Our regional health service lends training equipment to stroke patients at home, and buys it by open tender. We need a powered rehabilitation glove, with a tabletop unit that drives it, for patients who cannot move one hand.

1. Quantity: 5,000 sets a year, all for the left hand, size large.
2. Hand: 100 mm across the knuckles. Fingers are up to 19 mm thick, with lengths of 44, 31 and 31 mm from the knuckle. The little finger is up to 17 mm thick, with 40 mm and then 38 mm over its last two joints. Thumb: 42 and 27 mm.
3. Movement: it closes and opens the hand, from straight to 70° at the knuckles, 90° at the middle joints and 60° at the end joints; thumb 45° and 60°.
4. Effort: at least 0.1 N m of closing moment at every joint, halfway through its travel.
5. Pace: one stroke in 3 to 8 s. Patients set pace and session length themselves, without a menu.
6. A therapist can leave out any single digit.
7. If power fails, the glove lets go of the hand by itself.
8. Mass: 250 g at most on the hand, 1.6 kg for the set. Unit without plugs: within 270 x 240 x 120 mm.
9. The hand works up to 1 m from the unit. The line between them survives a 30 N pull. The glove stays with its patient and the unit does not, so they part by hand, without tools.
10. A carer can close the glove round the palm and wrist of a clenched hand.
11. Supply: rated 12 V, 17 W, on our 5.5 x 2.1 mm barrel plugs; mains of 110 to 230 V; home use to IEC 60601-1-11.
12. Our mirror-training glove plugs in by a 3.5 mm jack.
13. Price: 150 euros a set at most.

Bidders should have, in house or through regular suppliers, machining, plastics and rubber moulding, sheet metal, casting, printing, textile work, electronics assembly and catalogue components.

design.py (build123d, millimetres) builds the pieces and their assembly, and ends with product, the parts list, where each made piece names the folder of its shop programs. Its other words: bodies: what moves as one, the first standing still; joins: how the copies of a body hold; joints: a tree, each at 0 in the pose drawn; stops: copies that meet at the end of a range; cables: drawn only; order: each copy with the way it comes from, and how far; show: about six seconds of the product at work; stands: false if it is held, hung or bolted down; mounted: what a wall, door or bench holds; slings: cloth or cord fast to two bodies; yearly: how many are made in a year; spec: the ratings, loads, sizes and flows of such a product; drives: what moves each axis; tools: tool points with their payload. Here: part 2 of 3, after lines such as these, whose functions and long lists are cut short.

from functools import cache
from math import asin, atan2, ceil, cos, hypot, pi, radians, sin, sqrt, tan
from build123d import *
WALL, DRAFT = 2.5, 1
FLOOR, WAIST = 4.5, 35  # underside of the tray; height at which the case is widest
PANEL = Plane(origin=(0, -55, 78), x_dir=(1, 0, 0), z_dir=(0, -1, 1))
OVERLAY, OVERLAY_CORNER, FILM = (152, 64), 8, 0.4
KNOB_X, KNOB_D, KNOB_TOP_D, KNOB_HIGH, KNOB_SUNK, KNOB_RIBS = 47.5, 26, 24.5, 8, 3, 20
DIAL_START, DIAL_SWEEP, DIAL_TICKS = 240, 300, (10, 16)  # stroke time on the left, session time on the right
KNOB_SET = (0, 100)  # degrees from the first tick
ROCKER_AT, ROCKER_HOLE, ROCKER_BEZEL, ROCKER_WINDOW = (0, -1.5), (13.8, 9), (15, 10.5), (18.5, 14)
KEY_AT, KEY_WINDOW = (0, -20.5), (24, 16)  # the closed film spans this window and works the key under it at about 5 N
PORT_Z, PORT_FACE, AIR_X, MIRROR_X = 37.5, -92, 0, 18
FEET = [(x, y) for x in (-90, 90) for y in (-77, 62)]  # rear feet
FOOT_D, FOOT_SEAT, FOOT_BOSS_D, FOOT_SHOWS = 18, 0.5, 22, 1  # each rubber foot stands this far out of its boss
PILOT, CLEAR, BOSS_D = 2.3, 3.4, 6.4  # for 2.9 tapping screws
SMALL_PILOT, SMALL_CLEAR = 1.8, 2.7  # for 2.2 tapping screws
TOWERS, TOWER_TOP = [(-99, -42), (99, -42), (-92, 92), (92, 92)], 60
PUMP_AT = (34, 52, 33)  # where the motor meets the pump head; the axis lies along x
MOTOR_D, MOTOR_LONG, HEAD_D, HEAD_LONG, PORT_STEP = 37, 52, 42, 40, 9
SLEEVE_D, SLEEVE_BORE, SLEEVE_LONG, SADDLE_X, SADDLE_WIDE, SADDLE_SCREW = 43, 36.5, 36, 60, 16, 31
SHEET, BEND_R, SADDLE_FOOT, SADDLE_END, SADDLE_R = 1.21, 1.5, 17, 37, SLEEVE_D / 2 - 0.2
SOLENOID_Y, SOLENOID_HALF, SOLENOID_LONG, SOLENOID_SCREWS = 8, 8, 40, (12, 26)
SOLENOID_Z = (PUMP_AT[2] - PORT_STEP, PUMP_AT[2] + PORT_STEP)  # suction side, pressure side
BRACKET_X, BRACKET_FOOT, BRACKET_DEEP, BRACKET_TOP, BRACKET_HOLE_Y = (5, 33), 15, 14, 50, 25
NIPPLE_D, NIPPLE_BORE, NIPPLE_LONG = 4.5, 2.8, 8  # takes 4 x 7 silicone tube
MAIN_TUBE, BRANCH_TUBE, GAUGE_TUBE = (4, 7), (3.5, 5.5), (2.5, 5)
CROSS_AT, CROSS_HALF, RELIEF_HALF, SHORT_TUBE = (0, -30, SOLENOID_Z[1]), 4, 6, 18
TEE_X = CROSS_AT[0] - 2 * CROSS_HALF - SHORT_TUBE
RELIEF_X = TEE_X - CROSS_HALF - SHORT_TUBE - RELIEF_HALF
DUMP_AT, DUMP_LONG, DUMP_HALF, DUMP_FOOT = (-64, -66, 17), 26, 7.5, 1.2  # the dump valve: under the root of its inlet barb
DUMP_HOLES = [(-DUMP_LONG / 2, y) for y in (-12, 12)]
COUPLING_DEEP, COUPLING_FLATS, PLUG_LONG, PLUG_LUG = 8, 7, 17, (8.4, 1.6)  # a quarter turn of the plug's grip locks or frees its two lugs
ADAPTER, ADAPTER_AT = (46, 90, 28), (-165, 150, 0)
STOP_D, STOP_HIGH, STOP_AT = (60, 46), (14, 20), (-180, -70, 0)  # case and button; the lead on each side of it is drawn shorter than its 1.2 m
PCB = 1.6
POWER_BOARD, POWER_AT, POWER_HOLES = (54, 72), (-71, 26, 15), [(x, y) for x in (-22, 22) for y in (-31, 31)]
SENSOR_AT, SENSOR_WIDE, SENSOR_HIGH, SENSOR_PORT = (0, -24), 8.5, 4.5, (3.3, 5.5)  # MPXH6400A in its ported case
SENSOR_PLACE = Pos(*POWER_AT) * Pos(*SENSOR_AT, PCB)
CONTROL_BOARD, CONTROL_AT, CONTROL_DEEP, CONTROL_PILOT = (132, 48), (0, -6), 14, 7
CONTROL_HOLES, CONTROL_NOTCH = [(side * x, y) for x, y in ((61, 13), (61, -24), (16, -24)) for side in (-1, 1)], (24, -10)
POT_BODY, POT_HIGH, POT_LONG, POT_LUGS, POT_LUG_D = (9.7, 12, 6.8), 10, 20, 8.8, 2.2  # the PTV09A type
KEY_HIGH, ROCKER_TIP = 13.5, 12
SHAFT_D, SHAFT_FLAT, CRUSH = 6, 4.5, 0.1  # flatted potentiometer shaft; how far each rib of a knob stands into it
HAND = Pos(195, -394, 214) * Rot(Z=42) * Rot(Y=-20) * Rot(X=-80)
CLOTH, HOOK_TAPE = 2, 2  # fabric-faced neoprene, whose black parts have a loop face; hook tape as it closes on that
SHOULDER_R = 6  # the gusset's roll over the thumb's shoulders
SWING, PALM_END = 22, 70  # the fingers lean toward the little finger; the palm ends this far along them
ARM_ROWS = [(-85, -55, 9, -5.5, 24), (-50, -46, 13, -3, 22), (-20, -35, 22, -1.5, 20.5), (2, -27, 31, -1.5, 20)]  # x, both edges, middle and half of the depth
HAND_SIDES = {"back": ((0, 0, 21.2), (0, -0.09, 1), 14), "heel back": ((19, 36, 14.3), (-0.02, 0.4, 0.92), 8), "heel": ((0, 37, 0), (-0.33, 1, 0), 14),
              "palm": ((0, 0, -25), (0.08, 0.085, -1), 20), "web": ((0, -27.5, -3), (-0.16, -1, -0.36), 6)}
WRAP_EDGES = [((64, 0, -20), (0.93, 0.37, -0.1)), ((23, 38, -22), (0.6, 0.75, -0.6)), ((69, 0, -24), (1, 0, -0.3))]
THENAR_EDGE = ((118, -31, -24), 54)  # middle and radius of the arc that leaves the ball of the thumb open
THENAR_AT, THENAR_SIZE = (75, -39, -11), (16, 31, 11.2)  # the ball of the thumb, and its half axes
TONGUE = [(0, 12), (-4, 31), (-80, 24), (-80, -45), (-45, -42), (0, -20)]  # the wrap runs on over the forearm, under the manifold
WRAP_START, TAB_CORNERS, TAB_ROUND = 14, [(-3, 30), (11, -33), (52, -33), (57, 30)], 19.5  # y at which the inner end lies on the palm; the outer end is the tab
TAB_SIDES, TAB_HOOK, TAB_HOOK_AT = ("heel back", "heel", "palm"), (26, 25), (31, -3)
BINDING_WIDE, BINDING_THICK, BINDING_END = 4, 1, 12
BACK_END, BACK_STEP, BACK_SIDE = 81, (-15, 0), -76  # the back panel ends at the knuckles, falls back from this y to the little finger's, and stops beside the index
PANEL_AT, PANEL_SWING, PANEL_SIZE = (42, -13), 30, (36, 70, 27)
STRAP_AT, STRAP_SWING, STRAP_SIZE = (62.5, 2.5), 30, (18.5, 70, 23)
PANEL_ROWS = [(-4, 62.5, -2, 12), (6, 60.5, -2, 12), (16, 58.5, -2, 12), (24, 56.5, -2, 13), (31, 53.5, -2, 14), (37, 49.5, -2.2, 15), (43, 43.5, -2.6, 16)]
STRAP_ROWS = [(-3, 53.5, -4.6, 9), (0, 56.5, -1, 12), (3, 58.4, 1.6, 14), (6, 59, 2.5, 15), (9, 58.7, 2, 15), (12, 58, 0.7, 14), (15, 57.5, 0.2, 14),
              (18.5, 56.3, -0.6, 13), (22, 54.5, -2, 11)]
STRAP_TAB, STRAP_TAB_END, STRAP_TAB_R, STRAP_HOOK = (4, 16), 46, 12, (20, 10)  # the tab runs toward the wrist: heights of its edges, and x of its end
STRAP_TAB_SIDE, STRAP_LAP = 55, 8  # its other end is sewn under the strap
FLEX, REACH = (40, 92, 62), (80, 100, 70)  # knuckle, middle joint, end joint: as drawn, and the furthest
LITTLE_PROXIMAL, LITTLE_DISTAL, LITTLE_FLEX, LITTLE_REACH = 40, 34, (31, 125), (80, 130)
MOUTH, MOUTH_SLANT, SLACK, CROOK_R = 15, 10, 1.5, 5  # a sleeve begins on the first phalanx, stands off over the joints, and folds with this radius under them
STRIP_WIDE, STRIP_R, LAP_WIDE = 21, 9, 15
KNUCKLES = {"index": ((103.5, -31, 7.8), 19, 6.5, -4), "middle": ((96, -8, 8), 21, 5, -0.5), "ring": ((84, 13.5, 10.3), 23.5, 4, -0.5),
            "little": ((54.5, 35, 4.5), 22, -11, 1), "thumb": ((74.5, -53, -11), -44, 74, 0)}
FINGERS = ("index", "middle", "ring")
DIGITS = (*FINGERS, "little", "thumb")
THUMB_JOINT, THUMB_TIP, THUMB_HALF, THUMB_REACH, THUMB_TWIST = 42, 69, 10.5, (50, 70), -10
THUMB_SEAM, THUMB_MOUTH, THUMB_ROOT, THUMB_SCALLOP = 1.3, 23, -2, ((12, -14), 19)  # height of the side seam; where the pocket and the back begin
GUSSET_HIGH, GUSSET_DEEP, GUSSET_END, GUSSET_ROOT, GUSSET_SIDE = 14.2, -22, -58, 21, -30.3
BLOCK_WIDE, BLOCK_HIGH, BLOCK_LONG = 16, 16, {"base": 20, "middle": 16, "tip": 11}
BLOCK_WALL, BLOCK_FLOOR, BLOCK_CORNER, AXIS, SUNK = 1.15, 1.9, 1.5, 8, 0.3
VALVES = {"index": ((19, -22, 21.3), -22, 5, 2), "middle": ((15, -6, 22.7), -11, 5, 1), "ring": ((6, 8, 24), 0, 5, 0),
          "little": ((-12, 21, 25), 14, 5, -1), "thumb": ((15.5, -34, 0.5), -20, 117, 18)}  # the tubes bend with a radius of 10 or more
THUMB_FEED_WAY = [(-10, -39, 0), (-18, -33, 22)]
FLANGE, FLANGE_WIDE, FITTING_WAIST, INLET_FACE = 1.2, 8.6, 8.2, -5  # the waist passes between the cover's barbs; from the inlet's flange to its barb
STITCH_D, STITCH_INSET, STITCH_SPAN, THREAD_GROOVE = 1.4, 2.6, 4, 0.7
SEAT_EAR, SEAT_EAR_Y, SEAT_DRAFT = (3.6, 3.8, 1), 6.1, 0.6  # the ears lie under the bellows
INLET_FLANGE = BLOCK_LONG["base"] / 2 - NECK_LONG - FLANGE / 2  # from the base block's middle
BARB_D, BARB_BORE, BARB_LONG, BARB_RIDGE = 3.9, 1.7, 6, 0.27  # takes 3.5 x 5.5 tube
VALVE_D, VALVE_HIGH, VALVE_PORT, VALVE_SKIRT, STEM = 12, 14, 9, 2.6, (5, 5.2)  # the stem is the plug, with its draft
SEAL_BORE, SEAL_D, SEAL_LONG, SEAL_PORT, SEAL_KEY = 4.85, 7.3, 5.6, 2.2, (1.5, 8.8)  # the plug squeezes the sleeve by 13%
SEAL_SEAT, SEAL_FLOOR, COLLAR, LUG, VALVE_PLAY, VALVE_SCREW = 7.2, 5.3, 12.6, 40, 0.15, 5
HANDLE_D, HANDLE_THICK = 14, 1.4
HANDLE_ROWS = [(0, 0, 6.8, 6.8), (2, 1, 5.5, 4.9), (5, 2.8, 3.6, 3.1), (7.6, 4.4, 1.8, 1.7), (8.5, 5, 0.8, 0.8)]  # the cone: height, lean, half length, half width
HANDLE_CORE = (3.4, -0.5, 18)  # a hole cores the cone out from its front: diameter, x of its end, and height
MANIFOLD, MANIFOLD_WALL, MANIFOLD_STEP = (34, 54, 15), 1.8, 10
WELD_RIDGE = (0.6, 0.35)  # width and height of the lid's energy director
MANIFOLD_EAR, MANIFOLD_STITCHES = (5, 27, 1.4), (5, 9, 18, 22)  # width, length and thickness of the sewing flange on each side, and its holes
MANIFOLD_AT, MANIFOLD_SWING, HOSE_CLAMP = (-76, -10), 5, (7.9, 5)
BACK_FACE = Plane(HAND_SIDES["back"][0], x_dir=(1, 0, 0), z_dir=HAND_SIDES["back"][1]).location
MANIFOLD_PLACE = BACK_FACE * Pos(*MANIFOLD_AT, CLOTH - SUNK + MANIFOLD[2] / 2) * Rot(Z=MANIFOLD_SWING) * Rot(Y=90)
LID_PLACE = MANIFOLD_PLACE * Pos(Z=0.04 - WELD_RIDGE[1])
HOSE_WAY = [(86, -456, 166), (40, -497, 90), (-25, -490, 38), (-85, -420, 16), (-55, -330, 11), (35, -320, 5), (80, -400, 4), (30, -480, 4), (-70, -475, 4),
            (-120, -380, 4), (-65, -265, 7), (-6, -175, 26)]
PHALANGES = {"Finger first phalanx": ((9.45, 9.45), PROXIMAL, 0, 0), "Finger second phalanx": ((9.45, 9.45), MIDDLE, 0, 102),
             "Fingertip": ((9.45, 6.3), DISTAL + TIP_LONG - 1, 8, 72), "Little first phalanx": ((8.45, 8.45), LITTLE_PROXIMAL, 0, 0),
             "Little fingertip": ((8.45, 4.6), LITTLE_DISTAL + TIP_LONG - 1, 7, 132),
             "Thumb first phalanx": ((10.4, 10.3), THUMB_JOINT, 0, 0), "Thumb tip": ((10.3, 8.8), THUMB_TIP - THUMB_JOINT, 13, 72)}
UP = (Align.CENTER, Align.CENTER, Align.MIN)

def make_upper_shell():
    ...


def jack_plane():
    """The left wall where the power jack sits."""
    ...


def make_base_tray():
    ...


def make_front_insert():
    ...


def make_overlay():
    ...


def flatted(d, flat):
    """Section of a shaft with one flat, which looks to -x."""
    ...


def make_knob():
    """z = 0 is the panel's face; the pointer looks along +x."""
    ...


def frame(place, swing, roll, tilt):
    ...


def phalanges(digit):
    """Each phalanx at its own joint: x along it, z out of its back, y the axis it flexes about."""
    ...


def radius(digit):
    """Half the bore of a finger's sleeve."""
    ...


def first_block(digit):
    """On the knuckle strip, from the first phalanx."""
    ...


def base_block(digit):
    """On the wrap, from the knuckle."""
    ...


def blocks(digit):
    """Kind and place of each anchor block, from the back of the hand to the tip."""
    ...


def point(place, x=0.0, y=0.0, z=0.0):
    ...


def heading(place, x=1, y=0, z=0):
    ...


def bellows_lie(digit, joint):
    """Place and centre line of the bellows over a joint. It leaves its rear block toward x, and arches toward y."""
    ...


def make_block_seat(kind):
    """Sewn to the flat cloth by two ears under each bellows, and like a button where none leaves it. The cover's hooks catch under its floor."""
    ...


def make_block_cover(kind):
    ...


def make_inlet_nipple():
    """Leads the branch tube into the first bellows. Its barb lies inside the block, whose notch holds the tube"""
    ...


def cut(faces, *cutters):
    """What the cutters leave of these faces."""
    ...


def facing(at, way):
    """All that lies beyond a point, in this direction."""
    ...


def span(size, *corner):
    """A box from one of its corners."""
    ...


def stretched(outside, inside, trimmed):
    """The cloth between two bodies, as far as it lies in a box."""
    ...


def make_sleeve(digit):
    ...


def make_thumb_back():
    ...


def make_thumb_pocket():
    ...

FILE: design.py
def bolster(rows, way, by=0):
    """An edge of the hand along x, with the palm toward -z and its side toward y (way 1) or -y."""
    with BuildPart() as part:
        for before, (x, side, palm, r), after in zip([rows[0], *rows], rows, [*rows[1:], rows[-1]]):
            side, palm = (size + by * hypot(1, (after[k] - before[k]) / (after[0] - before[0])) for size, k in ((side, 1), (palm, 2)))
            with BuildSketch(Plane.YZ.offset(x)):
                with Locations((way * (side - 50), 30 - palm)):
                    RectangleRounded(100, 60, r + by)
        loft()
    return part.part


def make_palm_panel():
    """Round the heel of the hand, sewn under the wrap. It draws in toward the little finger."""
    return stretched(bolster(PANEL_ROWS, 1, CLOTH), bolster(PANEL_ROWS, 1), span(Vector(PANEL_SIZE) + (0, 0, 10), 0, 0, -10))


def make_strap():
    """Closes the glove round the palm: from the palm panel over the web of the thumb, where the fist rolls it up."""
    return stretched(bolster(STRAP_ROWS, -1, CLOTH), bolster(STRAP_ROWS, -1), span(Vector(STRAP_SIZE) + (0, 0, 10), 0, -STRAP_SIZE[1], -10))


def rounded(blank, planes, radii):
    """What lies behind all these planes, with the corner between each and the next rounded."""
    with BuildPart() as part:
        add(blank)
        for plane in planes:
            split(bisect_by=plane, keep=Keep.BOTTOM)
        for plane, other, r in zip(planes, [*planes[1:], planes[0]], radii):
            fillet(part.edges().filter_by(lambda edge: plane.contains(edge @ 0.5, 0.001) and other.contains(edge @ 0.5, 0.001)), r)
    return part.part


def fold_faces(planes, r):
    """Two flats and the roll between them."""
    body = rounded(Box(400, 400, 400), planes, [r])
    return [*(face for plane in planes for face in body.faces().filter_by(GeomType.PLANE) if face.normal_at().dot(plane.z_dir) > 0.9999), *body.faces().filter_by(GeomType.CYLINDER)]


def beside(corners, way):
    """All that lies outside an outline, seen this way."""
    plane = Plane(corners[0], z_dir=way)
    with BuildPart() as room:
        Box(500, 500, 500)
        with BuildSketch(plane):
            Polygon(*(tuple(plane.to_local_coords(corner))[:2] for corner in corners), align=None)
        extrude(amount=60, both=True, mode=Mode.SUBTRACT)
    return room.part


def knuckle_strip(digit):
    """From under the base block over the knuckle to under the first block, where it laps the sleeve. x runs along the first phalanx."""
    waist = LAP_WIDE if digit == "little" else STRIP_WIDE
    base = Rot(Y=-(LITTLE_FLEX if digit == "little" else FLEX)[0]) * base_block(digit) * Pos(Z=SUNK - 2 * CLOTH)
    first, tail, end = first_block(digit) * Pos(Z=SUNK - CLOTH), BLOCK_LONG["base"] / 2, BLOCK_LONG["middle"] / 2 + SEAT_EAR[0]
    left, right = ([point(place, x, side * wide / 2) for place, x, wide in ((base, -tail, LAP_WIDE), (base, tail, LAP_WIDE), (first, -end, waist), (first, end, LAP_WIDE))]
                   for side in (1, -1))
    return cut(fold_faces([Plane(base), Plane(first)], STRIP_R), beside(left + right[::-1], heading(base, 0, 0, 1) + heading(first, 0, 0, 1)))


def side_plane(name, grow=0.0):
    return Plane(HAND_SIDES[name][0], z_dir=HAND_SIDES[name][1]).offset(grow)


def thenar_window():
    """What wrap and gusset leave open over the ball of the thumb."""
    at, r = THENAR_EDGE
    return Solid.make_cylinder(r, 40, Plane(at, z_dir=(0.3, 0, 1)).offset(-20))


def swung(at, way):
    """All beyond a plane that is placed along (x) and across (y) the fingers."""
    return Rot(Z=SWING) * facing(at, way)


@cache
def hand_form(grow=0.0, palm=0.0, sides=tuple(HAND_SIDES)):
    """The hand inside the wrap, this much larger all round; the palm may stand out further."""
    planes = [side_plane(name, grow + palm * (name == "palm")) for name in sides]
    blank = Box(300, 200, 200) - [facing((-2, 0, 0), (-1, 0, 0)), swung((BACK_END + 1, 0, 0), (1, 0, 0))]
    return rounded(blank, planes, [HAND_SIDES[name][2] + grow for name in (sides if len(sides) == len(HAND_SIDES) else sides[:-1])])


def hand_faces(body, first, last):
    """The flats and rolls of a hand's form, from one side round to another."""
    names = list(HAND_SIDES) * 2
    start = names.index(first)
    ways = [side_plane(name).z_dir for name in names[start:names.index(last, start) + 1]]
    flats = [face for way in ways for face in body.faces().filter_by(GeomType.PLANE) if face.normal_at().dot(way) > 0.9999]
    return flats + [face for a, b in zip(ways, ways[1:]) for face in body.faces().filter_by(GeomType.CYLINDER) if abs(face.axis_of_rotation.direction.dot(a.cross(b).normalized())) > 0.99999]


@cache
def thenar_form(grow=0.0):
    """The ball of the thumb, inside its gusset."""
    thumb = frame(*KNUCKLES["thumb"])
    far, crown = (Plane(point(thumb, *at), z_dir=heading(thumb, *at)).offset(grow) for at in ((0, THUMB_HALF, 0), (0, 0, GUSSET_HIGH)))
    blank = thumb * Pos(GUSSET_END, 0, GUSSET_DEEP) * Box(12 - GUSSET_END, 100, 100, align=(Align.MIN, Align.CENTER, Align.MIN))
    return rounded(blank, [far, crown, side_plane("palm", grow - CLOTH)], [SHOULDER_R + grow] * 2)


@cache
def thumb_gusset():
    """From the thumb's back into the wrap, under whose palm it laps."""
    thumb = frame(*KNUCKLES["thumb"])
    faces = [face for face in thenar_form().faces() if abs(face.normal_at().dot(heading(thumb))) < 0.9 and face.normal_at().dot(heading(thumb, 0, 0, -1)) < 0.9]
    return cut(faces, thumb * facing((THUMB_ROOT, 0, 0), (1, 0, 0)), thenar_window(), hand_form(-1, -CLOTH, ("palm", "web")), facing((GUSSET_ROOT, 0, 0), (-1, 0, 0)),
               swung((0, GUSSET_SIDE, 0), (0, 1, 0)))


def tab_outline(inset=0.0):
    """The tab, seen from the palm."""
    with BuildSketch() as sketch:
        Polygon(*TAB_CORNERS, align=None)
        fillet(sketch.vertices().group_by(Axis.Y)[0], TAB_ROUND)
        if inset:
            offset(amount=-inset)
    return sketch.sketch


def round_tab(inset=0.0):
    """All that lies beside the tab, on the palm's side."""
    return Pos(Y=TAB_CORNERS[0][1] - 100 - inset) * Box(300, 200, 200) - extrude(tab_outline(inset), 100, both=True)


@cache
def wrap():
    """One band from the palm round the thumb's side, the back and the heel of the hand. Its outer end is the tab, which hooks on its inner end."""
    inner = cut(hand_faces(hand_form(), "palm", "heel back"), facing((0, WRAP_START, 0), (0, 1, 0)) & facing((0, 0, -10), (0, 0, -1)), thenar_form(CLOTH - SUNK))
    outer = cut(hand_faces(hand_form(0, CLOTH + HOOK_TAPE, TAB_SIDES), "heel back", "palm")[1:], round_tab())
    back, *rest = ShapeList(cut(inner + outer, facing((0, 0, 0), (-1, 0, 0)), thenar_window(), *(facing(*edge) for edge in WRAP_EDGES))).sort_by(lambda face: -face.normal_at().Z)
    with BuildSketch(Plane(BACK_FACE)) as tongue:
        Polygon(*TONGUE, align=None)
        fillet(tongue.vertices().sort_by(Axis.X)[:-2], 6)
    return [back + tongue.sketch.face(), *rest]


def tab_binding():
    face = hand_faces(hand_form(0, 2 * CLOTH + HOOK_TAPE, TAB_SIDES), "palm", "palm")
    return cut(face, round_tab(), extrude(tab_outline(BINDING_WIDE), 100, both=True), facing((0, BINDING_END, 0), (0, 1, 0)), *(facing(*edge) for edge in WRAP_EDGES))


def back_panel():
    """Lies over the knuckle strips, zigzagged to the wrap's front edge."""
    at, way = WRAP_EDGES[0]
    return cut(hand_faces(hand_form(), "back", "heel back"), facing(at, -Vector(way)), swung((BACK_END, 0, 0), (1, 0, 0)), swung((BACK_END, *BACK_STEP), (1, 0.6, 0)),
               swung((0, BACK_SIDE, 0), (0, -1, 0)))


def strap_tab():
    """The strap's end. It turns round the root of the thumb, runs toward the wrist, and hooks on the wrap"""
    root, (low, high) = STRAP_PLACE * Pos(0, -STRAP_TAB_SIDE, STRAP_SIZE[2] - STRAP_LAP), STRAP_TAB
    near, far = point(root, 3), point(root, STRAP_SIZE[0] - 3)
    with BuildSketch(Plane.XZ) as outline:
        Polygon((STRAP_TAB_END, low), (near.X, low), (near.X, near.Z), (far.X, far.Z), (far.X, low), (near.X - 6, high), (STRAP_TAB_END, high), align=None)
        fillet(outline.vertices().group_by(Axis.X)[0] + outline.vertices().filter_by(lambda corner: corner.X > near.X - 7 and corner.Y > low - 0.1), 5)
    return cut(fold_faces([Plane(root * Rot(X=90)), side_plane("web", CLOTH + HOOK_TAPE)], STRAP_TAB_R), Box(500, 500, 500) - extrude(outline.sketch, 100))


PATTERNS = {"Wrap": wrap, "Tab binding": tab_binding, "Back panel": back_panel, "Strap tab": strap_tab, "Thumb gusset": thumb_gusset,
            "Knuckle strip": lambda: knuckle_strip("index"), "Little strip": lambda: knuckle_strip("little")}


def cloth_thick(name):
    return BINDING_THICK if name == "Tab binding" else CLOTH


@cache
def make_cloth(name):
    return Solid.thicken(Shell(PATTERNS[name]()), cloth_thick(name))


def make_hook_tape(size):
    with BuildPart() as part:
        with BuildSketch():
            RectangleRounded(*size, 3)
        extrude(amount=HOOK_TAPE)
    return part.part


def on_side(name, grow, at, way):
    """The place on a side of the hand that lies this way from a point; x runs toward the knuckles."""
    plane = side_plane(name, grow)
    return Plane(Axis(at, way).intersect(plane), x_dir=Vector(1, 0, 0) - plane.z_dir * plane.z_dir.X, z_dir=plane.z_dir).location


PANEL_PLACE, STRAP_PLACE = (on_side("palm", 0, (*at, 0), (0, 0, -1)) * Rot(X=180) * Rot(Z=swing) for at, swing in ((PANEL_AT, PANEL_SWING), (STRAP_AT, STRAP_SWING)))
MOUTH_PLACE = Pos(X=MOUTH) * Rot(Y=MOUTH_SLANT)  # on the first phalanx


# ================================================================ the wearer's hand, on which the glove works
def rod(r, start, end, tip=0):
    """A round body along x; tip is the length of its rounded end."""
    with BuildPart() as part:
        with BuildSketch():
            with Locations((start, 0)):
                Rectangle(end - tip - start, r, align=(Align.MIN, Align.MIN))
            if tip:
                with Locations((end - tip, 0)):
                    Ellipse(tip, r)
                with Locations((start, 0)):
                    Rectangle(end - start + 1, r + 1, align=(Align.MIN, Align.MIN), mode=Mode.INTERSECT)
        revolve(axis=Axis.X)
    return part.part.rotate(Axis.X, -90)


def make_hand():
    thumb, ball = frame(*KNUCKLES["thumb"]), PHALANGES["Thumb first phalanx"][0][0]
    palm, thenar = hand_form(-CLOTH - 0.05), thenar_form(-0.1)
    with BuildPart() as part:
        add(palm - swung((PALM_END, 0, 0), (1, 0, 0)))
        add(PANEL_PLACE * (span((50, 30, 70), PANEL_ROWS[2][0], 40, -10) - bolster(PANEL_ROWS, 1, -0.3)), mode=Mode.SUBTRACT)
        add(thenar - [thumb * facing((THUMB_ROOT, 0, 0), (1, 0, 0)), facing((THENAR_EDGE[0][0] - THENAR_EDGE[1], 0, 0), (1, 0, 0))])
        with Locations(THENAR_AT):
            add(scale(Solid.make_sphere(1).rotate(Axis.Z, 180), THENAR_SIZE, mode=Mode.PRIVATE))
        add(facing((1, 0, 0), (-1, 0, 0)), mode=Mode.SUBTRACT)
        for x, y0, y1, z, deep in ARM_ROWS:
            with BuildSketch(Plane.YZ.offset(x)):
                with Locations(((y0 + y1) / 2, z)):
                    Ellipse((y1 - y0) / 2, deep)
        loft()
        for digit in DIGITS[:4]:
            r = radius(digit) - 0.05
            with Locations(frame(*KNUCKLES[digit])):
                for angle in (FLEX[0], REACH[0]):
                    add(rod(r + CLOTH + 0.3, 0, 40), rotation=(0, angle, 0), mode=Mode.SUBTRACT)
                add(rod(r, -24, r, r))
        with Locations(thumb):
            add(rod(ball + 0.05, 0, 40), mode=Mode.SUBTRACT)
            add(rod(ball, -16, ball, ball))
    return part.part


@cache
def make_phalanx(radii, long, tip, bends):
    """A length of a digit: a socket at the origin, relieved for the angle through which it bends, and a ball or fingertip at its end."""
    r0, r1 = radii
    with BuildPart() as part:
        with BuildSketch():
            Polygon((0, 0), (long - tip, 0), (long - tip, r1), (0, r0), align=None)
            with Locations((long - tip, 0)):
                Ellipse(tip or r1, r1)
            split(bisect_by=Plane.ZX)
        revolve(axis=Axis.X)
        Sphere(r0 + 0.05, rotation=(0, 80, 0), mode=Mode.SUBTRACT)
        if bends:
            add(rod(r0 + 0.3, -40, 0), rotation=(0, -bends, 0), mode=Mode.SUBTRACT)
    return part.part


# ================================================================ glove: valves and manifold
def barb_outline(start, way=1, d=BARB_D, long=BARB_LONG):
    """Outline (r, z) of a barb with one ridge that stands on z = start."""
    ridge, tip = start + way * long / 2, start + way * long
    return [(0, start), (d / 2 + 0.03, start), (d / 2, ridge), (d / 2 + BARB_RIDGE, ridge), (d / 2 - BARB_RIDGE, tip), (0, tip)]


def turned(outline):
    """A body of revolution about z."""
    with BuildPart() as part:
        with BuildSketch(Plane.XZ):
            Polygon(*outline, align=None)
        revolve()
    return part.part


def valve_bore():
    """Room for the screw's head, the plug's journal, and the rubber sleeve with its two keys"""
    r = STEM[0] / 2 + 0.12
    with BuildPart() as part:
        add(turned([(0, 0), (4.2, 0), (4.1, VALVE_SKIRT), (r, VALVE_SKIRT), (r + 0.03, SEAL_FLOOR), (SEAL_SEAT / 2, SEAL_FLOOR),
                    (SEAL_SEAT / 2 + 0.08, VALVE_HIGH), (0, VALVE_HIGH)]))
        with BuildSketch(Plane.XY.offset(VALVE_PORT - SEAL_LONG / 2)):
            Rectangle(*SEAL_KEY)
        extrude(amount=VALVE_HIGH - VALVE_PORT + SEAL_LONG / 2, taper=-0.55)
    return part.part


def sector(radii, start, sweep, z, high):
    """Part of a ring about z."""
    with BuildPart() as part:
        with BuildSketch(Plane.XZ.rotated((0, 0, start))):
            with Locations((radii[0], z)):
                Rectangle(radii[1] - radii[0], high, align=(Align.MIN, Align.MIN))
        revolve(revolution_arc=sweep)
    return part.part


def valve_passage():
    """The way through the body's two barbs, along x."""
    reach = VALVE_D / 2 + BARB_LONG
    return turned([(0, -reach), (BARB_BORE / 2 + 0.12, -reach), (BARB_BORE / 2, 0), (BARB_BORE / 2 + 0.12, reach), (0, reach)]).rotate(Axis.Y, 90).translate((0, 0, VALVE_PORT))


@cache
def make_valve_body():
    r = VALVE_D / 2
    with BuildPart() as part:
        add(turned([(0, 0), (r - 0.3, 0), (r, VALVE_PORT), (r - 0.15, VALVE_HIGH), (0, VALVE_HIGH)]))
        with Locations(*[Pos(Z=VALVE_PORT) * Rot(Y=a) for a in (90, -90)]):
            add(turned([(0, 3), (BARB_D / 2 + 0.1, 3), *barb_outline(r)[1:]]))
        add([valve_bore(), valve_passage()], mode=Mode.SUBTRACT)
        with Locations(Pos(Z=VALVE_PORT) * Rot(X=90)):  # the vent through which a shut valve empties its digit
            Cone(BARB_BORE / 2, BARB_BORE / 2 + 0.1, VALVE_D / 2 + 1, align=UP, mode=Mode.SUBTRACT)
        with PolarLocations(0, 2):  # the ends of these two gaps stop the handle, which shuts clockwise
            add(sector((3, r + 1), -90 - LUG / 2, 90 + LUG, COLLAR - 0.3, 3), mode=Mode.SUBTRACT)
    return part.part


@cache
def make_valve_handle():
    """Handle and plug in one. Its cone leans along the tube when the valve is open."""
    low, high, end, under = STEM[0] / 2, STEM[1] / 2, VALVE_SKIRT - VALVE_PLAY, VALVE_HIGH + VALVE_PLAY
    with BuildPart() as part:
        add(turned([(0, end), (low - 0.3, end), (low, end + 0.5), (high, COLLAR), (SEAL_SEAT / 2 - 0.12, COLLAR), (SEAL_SEAT / 2 - 0.08, under),
                    (HANDLE_D / 2, under), (HANDLE_ROWS[0][2], under + HANDLE_THICK), (0, under + HANDLE_THICK)]))
        for z, lean, long, wide in HANDLE_ROWS:
            with BuildSketch(Plane.XY.offset(under + HANDLE_THICK + z)):
                with Locations((lean, 0)):
                    Ellipse(long - 0.05, wide - 0.1)
        loft()
        with PolarLocations(0, 2):  # stop lugs
            add(sector((3, VALVE_D / 2 - 0.2), -LUG / 2 + 0.2, LUG - 0.4, COLLAR, under - COLLAR))
        with Locations(Pos(Z=VALVE_PORT) * Rot(Y=90)):
            Cylinder(BARB_BORE / 2, VALVE_D, mode=Mode.SUBTRACT)
        with Locations(Pos(Z=VALVE_PORT) * Rot(X=-90)):  # when shut, this branch joins the digit to the vent
            Cylinder(BARB_BORE / 2, VALVE_D, align=UP, mode=Mode.SUBTRACT)
        with Locations(Pos(HANDLE_CORE[1], 0, HANDLE_CORE[2]) * Rot(Y=90)):
            Cylinder(HANDLE_CORE[0] / 2, HANDLE_D, align=UP, mode=Mode.SUBTRACT)
        with Locations((0, 0, end)):
            Cylinder(SMALL_PILOT / 2, VALVE_SCREW + 0.1, align=UP, mode=Mode.SUBTRACT)
    return part.part


@cache
def make_valve_seal():
    """A rubber sleeve, greased inside, that seals the two ports from each other and, but for the vent of a shut valve, from the room. Its keys hold it still"""
    with BuildPart() as part:
        with BuildSketch():
            Circle(SEAL_D / 2)
            Rectangle(*SEAL_KEY)
            Circle(SEAL_BORE / 2, mode=Mode.SUBTRACT)
        extrude(amount=SEAL_LONG / 2, both=True)
        Cylinder(SEAL_PORT / 2, VALVE_D, rotation=(0, 90, 0), mode=Mode.SUBTRACT)
        with Locations(Rot(X=90)):  # the way to the vent, through one key
            Cylinder(SEAL_PORT / 2, VALVE_D, align=UP, mode=Mode.SUBTRACT)
    return part.part


def manifold_outline(inset, z):
    with BuildSketch(Plane.XY.offset(z)) as sketch:
        RectangleRounded(MANIFOLD[2] - 2 * inset, MANIFOLD[1] - 2 * inset, 4 - inset)
    return sketch.sketch


def manifold_ports():
    return [(0, (k - 2) * MANIFOLD_STEP) for k in range(len(DIGITS))]


def manifold_stitch_holes():
    """They run on out of the manifold's underside."""
    return [Solid.make_cylinder(STITCH_D / 2, 8, Plane.YZ.offset(MANIFOLD[2] / 2 - 2)).translate((0, side * (MANIFOLD[1] + MANIFOLD_EAR[0]) / 2, z))
            for side in (-1, 1) for z in MANIFOLD_STITCHES]


def make_manifold():
    """A cup with a barb for each digit on its end. z points to the fingers; the lid closes z = 0.
    It is sewn to the wrap's tongue by two flanges, so the hose's pull goes into the wrap and not into the tubes."""
    long, (wide, flange_long, thick) = MANIFOLD[0], MANIFOLD_EAR
    with BuildPart() as part:
        extrude(manifold_outline(0, 0), amount=long, taper=DRAFT)
        fillet(part.faces().sort_by(Axis.Z)[-1].edges(), MANIFOLD_WALL + 1)
        with BuildSketch():
            with Locations((MANIFOLD[2] / 2 - thick / 2 - 0.1, 0)):
                RectangleRounded(thick, MANIFOLD[1] + 2 * wide, 0.4)
        extrude(amount=flange_long, taper=0.5)
        add(manifold_stitch_holes(), mode=Mode.SUBTRACT)
        with BuildPart(mode=Mode.SUBTRACT) as room:
            extrude(manifold_outline(MANIFOLD_WALL, 0), amount=long - MANIFOLD_WALL, taper=DRAFT)
            # Two ribs tie the broad walls against the pressure; the air passes under their ends
            with BuildSketch(Plane.XY.offset(5)):
                with GridLocations(0, MANIFOLD_STEP, 1, 2):
                    Rectangle(MANIFOLD[2], 1.2)
            extrude(amount=long, taper=-0.55, mode=Mode.SUBTRACT)
            fillet(room.edges().filter_by(lambda edge: edge.center().Z > long - 2 * MANIFOLD_WALL or 6 < edge.center().Z and abs(edge.center().Y) < MANIFOLD_STEP), 1)
        with Locations(*manifold_ports()):
            add(turned(barb_outline(long)))
            with Locations((0, 0, long - MANIFOLD_WALL)):
                Cone(BARB_BORE / 2 + 0.1, BARB_BORE / 2, BARB_LONG + MANIFOLD_WALL, align=UP, mode=Mode.SUBTRACT)
    return part.part


def make_manifold_lid():
    """It is drawn standing on its ridge, which melts into the seam as it is welded"""
    wide, high = WELD_RIDGE
    with BuildPart() as part:
        with BuildSketch(Plane.XZ):
            with Locations(((MANIFOLD[2] - MANIFOLD_WALL) / 2, 0)):
                Polygon((-wide / 2, 0), (wide / 2, 0), (0, high), align=None)
        sweep(path=manifold_outline(MANIFOLD_WALL / 2, 0).wire())
        extrude(manifold_outline(0, 0), amount=-MANIFOLD_WALL, taper=DRAFT)
        extrude(manifold_outline(MANIFOLD_WALL + 0.1, 0), amount=1.5, taper=3)  # a tongue locates it
        extrude(manifold_outline(MANIFOLD_WALL + 1.3, 0), amount=1.5, mode=Mode.SUBTRACT)
        end = -MANIFOLD_WALL - NIPPLE_LONG
        add(turned(barb_outline(-MANIFOLD_WALL, -1, NIPPLE_D, NIPPLE_LONG)))
        add(turned([(0, 0), (1.3, 0), (1.2, end), (0, end)]), mode=Mode.SUBTRACT)
    return part.part


# ================================================================ tubes
def port(place, x=0.0, y=0.0, z=0.0, way=(1, 0, 0)):
    """The root of a barb, and the way it points."""
    return point(place, x, y, z), heading(place, *way)

def tube_routes():
    """For each tube: bore, outside, how far it is pushed on, the barb at each end, and points on its way."""
    routes = {}
    for digit, (_, y) in zip(("thumb", *FINGERS, "little"), manifold_ports()):
        valve, block = HAND * frame(*VALVES[digit]), HAND * blocks(digit)[0][1] * Pos(INLET_FLANGE + INLET_FACE, 0, AXIS)
        routes[f"{digit.capitalize()} branch tube"] = (*BRANCH_TUBE, BARB_LONG, port(valve, VALVE_D / 2, 0, VALVE_PORT), port(block, way=(-1, 0, 0)), [])
        routes[f"{digit.capitalize()} feed tube"] = (*BRANCH_TUBE, BARB_LONG, port(HAND * MANIFOLD_PLACE, 0, y, MANIFOLD[0], (0, 0, 1)), port(valve, -VALVE_D / 2, 0, VALVE_PORT, (-1, 0, 0)),
                                                     [point(HAND, *at) for at in THUMB_FEED_WAY[::-1]] if digit == "thumb" else [])
    here, (px, py, pz), (cx, cy, cz) = Location(), PUMP_AT, CROSS_AT
    left, right, front, rear = (-1, 0, 0), (1, 0, 0), (0, -1, 0), (0, 1, 0)
    head = px - HEAD_LONG
    air = {"Hose": (port(HAND * LID_PLACE, z=-MANIFOLD_WALL, way=(0, 0, -1)), port(here, AIR_X, PORT_FACE - PLUG_LONG, PORT_Z, front), HOSE_WAY),
           "Pump tube": (port(here, head, py, 0, left), port(here, head, SOLENOID_Y, 0, left), []),
           "Pressure tube": (port(here, cx, SOLENOID_Y - SOLENOID_HALF, cz, front), port(here, cx, cy + CROSS_HALF, cz, rear), []),
           "Suction tube": (port(here, head + SOLENOID_LONG, SOLENOID_Y, pz - PORT_STEP, right), port(here, cx + CROSS_HALF, cy, cz, right), [(66, -9, 33), (52, -33, 44)]),
           "Outlet tube": (port(here, cx, cy - CROSS_HALF, cz, front), port(here, AIR_X, PORT_FACE + COUPLING_DEEP, PORT_Z, rear), []),
           "Relief tube": (port(here, cx - CROSS_HALF, cy, cz, left), port(here, TEE_X + CROSS_HALF, cy, cz, right), []),
           "Dump tube": (port(here, TEE_X, cy - CROSS_HALF, cz, front), port(Pos(*DUMP_AT), z=DUMP_FOOT + DUMP_HALF), [])}
    routes["Sensor tube"] = (*GAUGE_TUBE, SENSOR_PORT[1], port(here, RELIEF_X - RELIEF_HALF, cy, cz, left), port(SENSOR_PLACE, z=SENSOR_HIGH, way=(0, 0, 1)), [(-85, -20, 50), (-84, -4, 48)])
    return routes | {name: (*MAIN_TUBE, NIPPLE_LONG, *route) for name, route in air.items()}


def tube_path(name):
    """Straight over each barb, and between them as near to an arc as its ends allow."""
    *_, pushed, (a, out_a), (b, out_b), way = tube_routes()[name]
    start, end = a + out_a * pushed, b + out_b * pushed
    reach = (end - start).length / (3 * cos(radians(out_a.get_angle(-out_b)) / 4) ** 2)
    with BuildLine() as path:
        Line(a + out_a * 0.3, start)
        if way:
            Spline(start, *way, end, tangents=[out_a, -out_b], tangent_scalars=[1, 1])
        else:
            Bezier(start, start + out_a * reach, end + out_b * reach, end)
        Line(end, b + out_b * 0.3)
    return path.wire()


@cache
def make_tube(name):
    bore, outside, _, (a, out_a), (b, out_b), way = tube_routes()[name]
    half_turn = out_a == out_b and not way
    rods = [Solid.sweep(Face(Wire.make_circle(d / 2, Plane(a + out_a * 0.3, z_dir=out_a))), tube_path(name), is_frenet=half_turn) for d in (outside, bore)]
    caps = [[rod.faces().filter_by(GeomType.PLANE).sort_by_distance(end)[0] for rod in rods] for end in (a, b)]
    walls = [face for rod in rods for face in rod.faces() if face.geom_type != GeomType.PLANE]
    with BuildPart() as part:
        add(Solid(Shell([*walls, *(Face(rim.outer_wire(), [hole.outer_wire()]) for rim, hole in caps)])))
    return part.part


# ================================================================ pump unit: inside
def steps(*rows, bore=0.0):
    """A round body along z from rows (diameter, from, to)."""
    with BuildPart() as part:
        for d, start, end in rows:
            with Locations((0, 0, start)):
                Cylinder(d / 2, end - start, align=UP)
        if bore:
            Cylinder(bore / 2, 400, mode=Mode.SUBTRACT)
    return part.part


def nipple(d=NIPPLE_D, long=NIPPLE_LONG):
    """A barb along z, with its root at the origin."""
    return turned([(0, -1), (d / 2 + 0.03, -1), *barb_outline(0, 1, d, long)[2:]])


def make_pump_motor():
    """z runs from the pump head to the brush end."""
    with BuildPart() as part:
        add(steps((MOTOR_D, 0, MOTOR_LONG)))
        chamfer(part.edges().sort_by(Axis.Z)[-1], 1.2)
        add(steps((12, MOTOR_LONG, MOTOR_LONG + 3), (3.2, MOTOR_LONG, MOTOR_LONG + 4)))
        with Locations((-13, 0, MOTOR_LONG), (13, 0, MOTOR_LONG)):
            Box(0.5, 3.8, 6, align=UP)
    return part.part


def make_pump_head():
    """Crank housing, diaphragm plate, valve plate and cover, with the outlet above the inlet."""
    with BuildPart() as part:
        add(steps((HEAD_D - 2, -18, 0), (HEAD_D, -27, -18), (HEAD_D - 1.5, -28, -27), (HEAD_D, -34, -28), (HEAD_D - 4, -HEAD_LONG, -34)))
        with Locations((0, 0, -HEAD_LONG)):
            with PolarLocations(15, 3, 90):
                Cylinder(2.4, 3)
        with Locations(*[Pos(side * PORT_STEP, 0, -HEAD_LONG) * Rot(X=180) for side in (-1, 1)]):
            add(nipple())
            Cylinder(NIPPLE_BORE / 2, 2 * NIPPLE_LONG + 2, mode=Mode.SUBTRACT)
    return part.part


def make_pump_sleeve():
    """Stretched over the motor; saddle and cradle squeeze it by 14%."""
    with BuildPart() as part:
        Cylinder(SLEEVE_D / 2, SLEEVE_LONG)
        Cylinder(SLEEVE_BORE / 2, SLEEVE_LONG, mode=Mode.SUBTRACT)
    return part.part


def make_pump_saddle():
    """x across the pump, z up from its feet. It squeezes the rubber sleeve into the cradle."""
    r, rise = SADDLE_R, PUMP_AT[2] - SADDLE_FOOT
    with BuildPart() as part:
        with BuildSketch(Plane.XZ.offset(-SADDLE_WIDE / 2)):
            with BuildLine():
                toe = r + SHEET + BEND_R
                Polyline((toe, 0), (SADDLE_END, 0), (SADDLE_END, SHEET), (toe, SHEET))
                for radius, side in ((BEND_R, r + SHEET), (BEND_R + SHEET, r)):
                    CenterArc((toe, SHEET + BEND_R), radius, 180, 90)
                    Line((side, SHEET + BEND_R), (side, rise))
                    CenterArc((0, rise), side, 0, 90)
                mirror(about=Plane.YZ)
            make_face()
        extrude(amount=SADDLE_WIDE, dir=(0, -1, 0))
        with Locations((-SADDLE_SCREW, 0), (SADDLE_SCREW, 0)):
            Cylinder(CLEAR / 2, 4 * SHEET, mode=Mode.SUBTRACT)
    return part.part


def make_solenoid_valve():
    """x from the common port to the rear one; the side port looks to -y."""
    h, head = SOLENOID_HALF, 2 * (CROSS_AT[0] - PUMP_AT[0] + HEAD_LONG)
    with BuildPart() as part:
        Box(SOLENOID_LONG, 2 * h, 2 * h, align=(Align.MIN, Align.CENTER, Align.CENTER))
        with Locations((head + 2, -h - 1.5, 0)):
            Box(SOLENOID_LONG - head - 4, 2 * h, 2 * h + 2, align=(Align.MIN, Align.MIN, Align.CENTER), mode=Mode.SUBTRACT)
        with Locations(Rot(Y=90)):
            add(steps((2 * h - 1, head + 2, SOLENOID_LONG - 2)))
        with Locations(Rot(Y=-90), Pos(head / 2, -h) * Rot(X=90), Pos(SOLENOID_LONG, 0) * Rot(Y=90)):
            add(nipple())
            with Locations((0, 0, 0.5)):
                Cylinder(NIPPLE_BORE / 2, 2 * NIPPLE_LONG + 2, mode=Mode.SUBTRACT)
        with Locations(*[Pos(x - PUMP_AT[0] + HEAD_LONG, h) * Rot(X=90) for x in SOLENOID_SCREWS]):
            Cylinder(2.5, 3, align=UP)
            Cylinder(1.5, 5, align=UP, mode=Mode.SUBTRACT)
    return part.part


def make_valve_bracket():
    """An angle: the foot lies on z = 0 toward +y, and the valves sit on the face y = 0."""
    with BuildPart() as part:
        with BuildSketch(Plane.YZ.offset(BRACKET_X[0])) as angle:
            high = BRACKET_TOP - BRACKET_FOOT
            Polygon((0, 0), (BRACKET_DEEP, 0), (BRACKET_DEEP, SHEET), (SHEET, SHEET), (SHEET, high), (0, high), align=None)
            fillet(angle.vertices().sort_by_distance((SHEET, SHEET))[0], BEND_R)
            fillet(angle.vertices().sort_by_distance((0, 0))[0], BEND_R + SHEET)
        extrude(amount=BRACKET_X[1] - BRACKET_X[0], dir=(1, 0, 0))
        fillet(part.edges().filter_by(Axis.Y).group_by(Axis.Z)[-1] + part.edges().filter_by(Axis.Z).group_by(Axis.Y)[-1], 2)
        for x in SOLENOID_SCREWS:
            with Locations((x, BRACKET_HOLE_Y - SOLENOID_Y - SOLENOID_HALF), *[Pos(x, 0, z - BRACKET_FOOT) * Rot(X=90) for z in SOLENOID_Z]):
                Cylinder(CLEAR / 2, 4 * SHEET, mode=Mode.SUBTRACT)
    return part.part


def make_branch(ways):
    """A cross (4) or a tee (3), whose middle barb looks to -y."""
    with BuildPart() as part:
        Box(2 * CROSS_HALF, 2 * CROSS_HALF, 7)
        with Locations(*[Rot(Z=-90 * k) * Rot(Y=90) for k in range(ways)]):
            with Locations((0, 0, CROSS_HALF)):
                add(nipple())
            with Locations((0, 0, -1)):
                Cylinder(NIPPLE_BORE / 2, 20, align=UP, mode=Mode.SUBTRACT)
    return part.part


def make_dump_valve():
    """It stands on its foot at z = 0, with the inlet at x = 0 and the vent toward -x."""
    h = DUMP_HALF
    with BuildPart() as part:
        with BuildSketch():
            with Locations((-DUMP_LONG / 2, 0)):
                Rectangle(DUMP_LONG, 2 * h)
                SlotCenterToCenter(DUMP_HOLES[1][1] - DUMP_HOLES[0][1], 8, rotation=90)
            with Locations(*DUMP_HOLES):
                Circle(CLEAR / 2, mode=Mode.SUBTRACT)
        extrude(amount=DUMP_FOOT)
        for x, long in ((-6, 6), (-DUMP_LONG, 2)):
            with Locations((x, 0, DUMP_FOOT)):
                Box(long, 2 * h, 2 * h, align=(Align.MIN, Align.CENTER, Align.MIN))
        with Locations(Pos(Z=DUMP_FOOT + h) * Rot(Y=-90)):
            add(steps((2 * h - 1, 6, DUMP_LONG - 2)))
            with Locations(Rot(X=180), Pos(Z=DUMP_LONG)):
                add(nipple())
                Cylinder(NIPPLE_BORE / 2, NIPPLE_LONG, align=UP, mode=Mode.SUBTRACT)
    return part.part


def make_relief_valve():
    """The spring cap stands on top; the small barb toward -x feeds the sensor."""
    with BuildPart() as part:
        Box(2 * RELIEF_HALF, 10, 9)
        add(steps((9, 0, 11), (11, 11, 14)))
        for side, barb, bore in ((1, nipple(), NIPPLE_BORE), (-1, nipple(3, SENSOR_PORT[1]), 1.4)):
            with Locations(Pos(side * RELIEF_HALF, 0) * Rot(Y=side * 90)):
                add(barb)
            with Locations(Rot(Y=side * 90)):
                Cylinder(bore / 2, 20, align=UP, mode=Mode.SUBTRACT)
    return part.part


def make_silencer():
    return steps((7, 0.3, NIPPLE_LONG + 1), (11, NIPPLE_LONG + 1, NIPPLE_LONG + 11), bore=MAIN_TUBE[0])


def make_hose_clamp():
    """Drawn crimped, behind the ridge of a barb whose root is at z = 0."""
    d, wide = HOSE_CLAMP
    with BuildPart() as part:
        add(steps((d, 0.5, 0.5 + wide)))
        with Locations((0, d / 2, 0.5)):
            Box(3, 3, wide, align=UP)
        add(steps((MAIN_TUBE[1] - 0.1, 0, 1 + wide)), mode=Mode.SUBTRACT)
    return part.part


def make_pressure_sensor():
    with BuildPart() as part:
        Box(SENSOR_WIDE, SENSOR_WIDE, SENSOR_HIGH, align=UP)
        with Locations((0, 0, SENSOR_HIGH)):
            Cylinder(SENSOR_PORT[0] / 2, SENSOR_PORT[1], align=UP)
            with Locations((0, 0, -2)):
                Cylinder(0.7, 20, align=UP, mode=Mode.SUBTRACT)
    return part.part


def make_air_coupling():
    """The panel socket; z = 0 bears on the insert, and its barb points to -z."""
    with BuildPart() as part:
        add(steps((8, -COUPLING_DEEP, 0)))
        Box(COUPLING_FLATS, 10, 2 * COUPLING_DEEP, mode=Mode.INTERSECT)
        add(steps((11, 0, 5)))
        with Locations(Pos(Z=-COUPLING_DEEP) * Rot(X=180)):
            add(nipple())
        add(steps((6, -3, 5), (PLUG_LUG[0] + 0.4, 1.2, 1.6 + PLUG_LUG[1]), (NIPPLE_BORE, -30, 0)), mode=Mode.SUBTRACT)
        with Locations((0, 0, 1.2)):
            Box(PLUG_LUG[1] + 0.4, PLUG_LUG[0] + 0.2, 5, align=UP, mode=Mode.SUBTRACT)
    return part.part


def make_air_plug():
    with BuildPart() as part:
        add(steps((6, -3, 5), (9, 5, 7), (13, 7, PLUG_LONG)))
        with Locations((0, 0, 1.5)):
            Box(*PLUG_LUG, PLUG_LUG[1], align=UP)
        with PolarLocations(7, 12):
            with Locations((0, 0, 8)):
                Cylinder(1, PLUG_LONG, align=UP, mode=Mode.SUBTRACT)
        with Locations((0, 0, PLUG_LONG)):
            add(nipple())
        Cylinder(NIPPLE_BORE / 2, 100, mode=Mode.SUBTRACT)
    return part.part


def make_mirror_socket():
    """Takes a 3.5 mm jack plug."""
    with BuildPart() as part:
        add(steps((8, 0, 4), (6, -7, 0), (5.4, -16, -7)))
        add(steps((3.6, -11, 4)), mode=Mode.SUBTRACT)
    return part.part


def make_power_jack():
    """Takes a 5.5 x 2.1 barrel plug."""
    with BuildPart() as part:
        add(steps((10, 0, 2), (8, -8, 0), (6.5, -13, -8)))
        add(steps((5.6, -7.5, 2), bore=2), mode=Mode.SUBTRACT)
    return part.part


def make_power_plug():
    with BuildPart() as part:
        add(steps((5.5, -7.5, 2), (10, 2, 20), (6, 20, 28)))
        add(steps((2, -7.5, 2)), mode=Mode.SUBTRACT)
    return part.part


def make_adapter():
    """Its rear has an IEC C8 inlet; the mains cord is left off"""
    with BuildPart() as part:
        Box(*ADAPTER, align=UP)
        fillet(part.edges(), 4)
        with BuildSketch(Plane.XZ.offset(-ADAPTER[1] / 2)):
            with Locations((0, ADAPTER[2] / 2)):
                SlotOverall(20, 11)
                with GridLocations(8.6, 0, 2, 1):
                    Circle(1.2, mode=Mode.SUBTRACT)
        extrude(amount=16, mode=Mode.SUBTRACT)
    return part.part


def make_stop_button():
    """It latches, and cuts the 12 V lead that runs through it"""
    return steps((STOP_D[0], 0, STOP_HIGH[0]), (STOP_D[1], *STOP_HIGH))


def make_power_board():
    with BuildPart() as part:
        with BuildSketch():
            RectangleRounded(*POWER_BOARD, 2)
            with Locations(*POWER_HOLES):
                Circle(1.6, mode=Mode.SUBTRACT)
        extrude(amount=PCB)
    return part.part


def control_outline():
    """In the panel's coordinates, with a notch for the rocker switch."""
    (wide, high), (_, y), (notch, floor) = CONTROL_BOARD, CONTROL_AT, CONTROL_NOTCH
    right = [(wide / 2, y - high / 2), (wide / 2, y + high / 2), (notch / 2, y + high / 2), (notch / 2, floor)]
    return right + [(-x, y) for x, y in right[::-1]]


def make_control_board():
    with BuildPart() as part:
        with BuildSketch() as sketch:
            Polygon(*control_outline(), align=None)
            fillet(sketch.vertices(), 2)
            with Locations(*CONTROL_HOLES):
                Circle(SMALL_CLEAR / 2, mode=Mode.SUBTRACT)
            with Locations(*[(x + side * POT_LUGS / 2, 0) for x in (-KNOB_X, KNOB_X) for side in (-1, 1)]):
                Circle(POT_LUG_D / 2, mode=Mode.SUBTRACT)
        extrude(amount=PCB)
    return part.part


def make_potentiometer():
    """Stands on the control board."""
    with BuildPart() as part:
        Box(*POT_BODY, align=UP)
        add(steps((7, POT_BODY[2], POT_HIGH)))
        add(steps((SHAFT_D + 0.06, 3, POT_HIGH)), mode=Mode.SUBTRACT)
    return part.part


def make_potentiometer_shaft():
    shoulder = POT_HIGH + 0.5
    with BuildPart() as part:
        add(steps((SHAFT_D, 3, shoulder)))
        extrude(Pos(Z=shoulder) * flatted(SHAFT_D, SHAFT_FLAT), amount=POT_LONG - shoulder)
    return part.part


def make_key_switch():
    with BuildPart() as part:
        Box(6, 6, 3.6, align=UP)
        add(steps((3.56, 1.7, 3.6)), mode=Mode.SUBTRACT)
    return part.part


def make_key_stem():
    """It ends 0.1 under the overlay."""
    return steps((3.5, 2, KEY_HIGH))


def make_rocker_switch():
    """z = 0 is the floor of the overlay's recess."""
    with BuildPart() as part:
        Box(*ROCKER_BEZEL, 1.5, align=UP)
        with Locations((0, 0, -11)):
            Box(ROCKER_HOLE[0] - 0.1, ROCKER_HOLE[1] - 0.1, 11, align=UP)
        with Locations(*[(side * (ROCKER_HOLE[0] / 2 - 0.1), 0, FILM - WALL - 1.05) for side in (-1, 1)]):
            Box(1, 4, 2)
        with Locations((-3, 0, -16), (3, 0, -16)):
            Box(0.6, 3.7, 5, align=UP)
        with Locations((0, 0, -4)):
            Box(12, 7.6, 6, align=UP, mode=Mode.SUBTRACT)
    return part.part


def make_rocker():
    """Drawn switched on; it tips about y."""
    with BuildPart() as part:
        with BuildSketch(Plane.XZ):
            Polygon((-5.3, -1.5), (5.3, -1.5), (5.3, 2.9), (0, 2), (-5.3, 2.9), align=None)
        extrude(amount=3.77, both=True)
    return part.part


# ================================================================ standard parts
@cache
def make_tapping_screw(d, long):
    head, high = 1.9 * d, 0.83 * d
    with BuildPart() as part:
        add(turned([(0, -long), (0.1 * d, -long), (d / 2, 0.8 * d - long), (d / 2, 0), (head / 2, 0), (head / 2, 0.58 * high), (0.33 * head, high), (0, high)]))
        with Locations(Pos(Z=high), Pos(Z=high) * Rot(Z=90)):
            Box(0.55 * head, 0.22 * d, high, mode=Mode.SUBTRACT)
    return part.part


def make_machine_screw():
    with BuildPart() as part:
        add(turned([(0, -5), (1.15, -5), (1.5, -4.65), (1.5, 0), (2.8, 0), (2.8, 1.1), (1.6, 2.4), (0, 2.4)]))
        with Locations(Pos(Z=2.4), Pos(Z=2.4) * Rot(Z=90)):
            Box(2.8, 0.7, 2.4, mode=Mode.SUBTRACT)
    return part.part


@cache
def make_nut(d, flats, high):
    with BuildPart() as part:
        with BuildSketch():
            RegularPolygon(flats / 2, 6, major_radius=False)
            Circle(d / 2, mode=Mode.SUBTRACT)
        extrude(amount=high)
    return part.part


def make_washer():
    return steps((6, 0, 0.5), bore=2.7)


def make_foot():
    return turned([(0, 0), (FOOT_D / 2, 0), (FOOT_D / 2 - 1.45, -FLOOR - FOOT_SEAT), (0, -FLOOR - FOOT_SEAT)])


# ================================================================ assembly
def phalanx_places(digits, joint):
    return [HAND * phalanges(digit)[joint] for digit in digits]


def block_places(kind):
    return [HAND * place for digit in DIGITS for k, place in blocks(digit) if k == kind]


def bellows_place(digit, joint):
    return HAND * bellows_lie(digit, joint)[0]


def fitting_places(kind, x):
    return [place * Pos(x, 0, AXIS) * Rot(Y=90) * Rot(Z=90) for place in block_places(kind)]


THUMB, LITTLE = phalanx_places(("thumb", "little"), 0)
THUMB_SLEEVE = THUMB * Rot(X=THUMB_TWIST)
TAB_HOOK_PLACE = HAND * on_side("palm", CLOTH, (*TAB_HOOK_AT, 0), (0, 0, -1))
STRAP_HOOK_PLACE = HAND * on_side("web", CLOTH, (STRAP_TAB_END + STRAP_HOOK[0] / 2 + 2, 0, sum(STRAP_TAB) / 2), (0, -1, 0))
VALVE_PLACES = [HAND * frame(*VALVES[digit]) for digit in DIGITS]
CONTROL_PLACE = PANEL.location * Pos(Z=-CONTROL_DEEP)
KNOB_PLACES = [PANEL.location * Pos(x, 0) * Rot(Z=DIAL_START - angle) for x, angle in zip((-KNOB_X, KNOB_X), KNOB_SET)]
ROCKER_PLACE = PANEL.location * Pos(*ROCKER_AT, -FILM)
PUMP_PLACE = Pos(*PUMP_AT) * Rot(Y=90)
SOLENOID_PLACES = [Pos(PUMP_AT[0] - HEAD_LONG, SOLENOID_Y, z) for z in SOLENOID_Z]
AIR_PLACE, MIRROR_PLACE = (Pos(x, PORT_FACE, PORT_Z) * Rot(X=90) for x in (AIR_X, MIRROR_X))
JACK_PLACE = jack_plane().location
HOSE_ENDS = [HAND * LID_PLACE * Pos(Z=-MANIFOLD_WALL) * Rot(X=180), AIR_PLACE * Pos(Z=PLUG_LONG)]
SHORT_SCREWS = [*(Pos(*POWER_AT) * Pos(x, y, PCB) for x, y in POWER_HOLES),
                *(Pos(x, BRACKET_HOLE_Y, BRACKET_FOOT + SHEET) for x in SOLENOID_SCREWS),
                *(Pos(SADDLE_X, PUMP_AT[1] + side * SADDLE_SCREW, SADDLE_FOOT + SHEET) for side in (-1, 1)),
                *(Pos(x, y, TOWER_TOP - WALL) * Rot(X=180) for x, y in TOWERS),
                *(Pos(*DUMP_AT) * Pos(x, y, DUMP_FOOT) for x, y in DUMP_HOLES)]

if __name__ == "__main__":
    assembly = Compound(children=[
        Location() * make_base_tray(),  # Base tray-1
        Location() * make_upper_shell(),  # Upper shell-1
        Location() * make_front_insert(),  # Front insert-1
        PANEL.location * Pos(Z=-FILM) * make_overlay(),  # Overlay-1
        *[place * make_knob() for place in KNOB_PLACES],  # Knob
        *[Pos(x, y, FLOOR + FOOT_SEAT) * make_foot() for x, y in FEET],  # Foot
        ROCKER_PLACE * make_rocker_switch(),  # Rocker switch-1
        ROCKER_PLACE * Rot(Y=-ROCKER_TIP) * make_rocker(),  # Rocker-1
        CONTROL_PLACE * Pos(Z=-PCB) * make_control_board(),  # Control board-1
        *[CONTROL_PLACE * Pos(x, 0) * make_potentiometer() for x in (-KNOB_X, KNOB_X)],  # Potentiometer
        *[place * Pos(Z=-CONTROL_DEEP) * make_potentiometer_shaft() for place in KNOB_PLACES],  # Potentiometer shaft
        CONTROL_PLACE * Pos(*KEY_AT) * make_key_switch(),  # Key switch-1
        CONTROL_PLACE * Pos(*KEY_AT) * make_key_stem(),  # Key stem-1
        Pos(*POWER_AT) * make_power_board(),  # Power board-1
        SENSOR_PLACE * make_pressure_sensor(),  # Pressure sensor-1
        PUMP_PLACE * make_pump_motor(),  # Pump motor-1
        PUMP_PLACE * make_pump_head(),  # Pump head-1
        Pos(SADDLE_X, *PUMP_AT[1:]) * Rot(Y=90) * make_pump_sleeve(),  # Pump sleeve-1
        Pos(SADDLE_X, PUMP_AT[1], SADDLE_FOOT) * Rot(Z=90) * make_pump_saddle(),  # Pump saddle-1
        Pos(0, SOLENOID_Y + SOLENOID_HALF, BRACKET_FOOT) * make_valve_bracket(),  # Valve bracket-1
        *[place * make_solenoid_valve() for place in SOLENOID_PLACES],  # Solenoid valve
        *[Pos(x, SOLENOID_Y + SOLENOID_HALF + SHEET, z) * Rot(X=-90) * make_machine_screw() for z in SOLENOID_Z for x in SOLENOID_SCREWS],  # Solenoid screw
        Pos(CROSS_AT[0], SOLENOID_Y - SOLENOID_HALF, SOLENOID_Z[0]) * Rot(X=90) * make_silencer(),  # Silencer-1
        SOLENOID_PLACES[1] * Pos(X=SOLENOID_LONG) * Rot(Y=90) * make_silencer(),  # Silencer-2
        Pos(*DUMP_AT) * make_dump_valve(),  # Dump valve-1
        Pos(*DUMP_AT) * Pos(-DUMP_LONG, 0, DUMP_FOOT + DUMP_HALF) * Rot(Y=-90) * make_silencer(),  # Silencer-3
        Pos(*CROSS_AT) * make_branch(4),  # Cross fitting-1
        Pos(TEE_X, *CROSS_AT[1:]) * make_branch(3),  # Tee fitting-1
        Pos(RELIEF_X, *CROSS_AT[1:]) * make_relief_valve(),  # Relief valve-1
        *[Pos(Z=z) * make_tube("Pump tube") for z in SOLENOID_Z],  # Pump tube
        Location() * make_tube("Pressure tube"),  # Pressure tube-1
        Location() * make_tube("Suction tube"),  # Suction tube-1
        Location() * make_tube("Outlet tube"),  # Outlet tube-1
        *[Pos(X=x - CROSS_AT[0]) * make_tube("Relief tube") for x in (CROSS_AT[0], TEE_X)],  # Relief tube
        Location() * make_tube("Dump tube"),  # Dump tube-1
        Location() * make_tube("Sensor tube"),  # Sensor tube-1
        AIR_PLACE * make_air_coupling(),  # Air coupling-1
        AIR_PLACE * make_air_plug(),  # Air plug-1
        MIRROR_PLACE * make_mirror_socket(),  # Mirror socket-1
        JACK_PLACE * make_power_jack(),  # Power jack-1
        *[place * Pos(Z=-WALL - 4) * make_nut(8, 13, 4) for place in (AIR_PLACE, JACK_PLACE)],  # Socket nut
        MIRROR_PLACE * Pos(Z=-WALL - 3) * make_nut(6, 10, 3),  # Mirror nut-1
        JACK_PLACE * make_power_plug(),  # Power plug-1
        Pos(*ADAPTER_AT) * make_adapter(),  # Mains adapter-1
        Pos(*STOP_AT) * make_stop_button(),  # Stop button-1
        *[place * make_tapping_screw(2.9, 9.5) for place in SHORT_SCREWS],  # Case screw
        *[CONTROL_PLACE * Pos(x, y, -PCB) * Rot(X=180) * make_tapping_screw(2.2, 6.5) for x, y in CONTROL_HOLES],  # Board screw
        Location() * make_tube("Hose"),  # Hose-1
        *[place * make_hose_clamp() for place in HOSE_ENDS],  # Hose clamp
        HAND * make_cloth("Wrap"),  # Wrap-1
        HAND * make_cloth("Tab binding"),  # Tab binding-1
        TAB_HOOK_PLACE * make_hook_tape(TAB_HOOK),  # Tab hook-1
        HAND * make_cloth("Back panel"),  # Back panel-1
        HAND * PANEL_PLACE * make_palm_panel(),  # Palm panel-1
        HAND * STRAP_PLACE * make_strap(),  # Strap-1
        HAND * make_cloth("Strap tab"),  # Strap tab-1
        STRAP_HOOK_PLACE * make_hook_tape(STRAP_HOOK),  # Strap hook-1
        HAND * make_cloth("Thumb gusset"),  # Thumb gusset-1
        THUMB_SLEEVE * make_thumb_back(),  # Thumb back-1
        THUMB_SLEEVE * make_thumb_pocket(),  # Thumb pocket-1
        *[place * make_cloth("Knuckle strip") for place in phalanx_places(FINGERS, 0)],  # Knuckle strip
        *[place * MOUTH_PLACE * make_sleeve("index") for place in phalanx_places(FINGERS, 0)],  # Finger sleeve
        LITTLE * make_cloth("Little strip"),  # Little strip-1
        LITTLE * MOUTH_PLACE * make_sleeve("little"),  # Little sleeve-1
        *[place * make_block_seat("base") for place in block_places("base")],  # Base seat
        *[place * make_block_seat("middle") for place in block_places("middle")],  # Middle seat
        *[place * make_block_seat("tip") for place in block_places("tip")],  # Tip seat
        *[place * make_block_cover("base") for place in block_places("base")],  # Base cover
        *[place * make_block_cover("middle") for place in block_places("middle")],  # Middle cover
        *[place * make_block_cover("tip") for place in block_places("tip")],  # Tip cover
        *[place * make_inlet_nipple() for place in fitting_places("base", INLET_FLANGE)],  # Inlet nipple
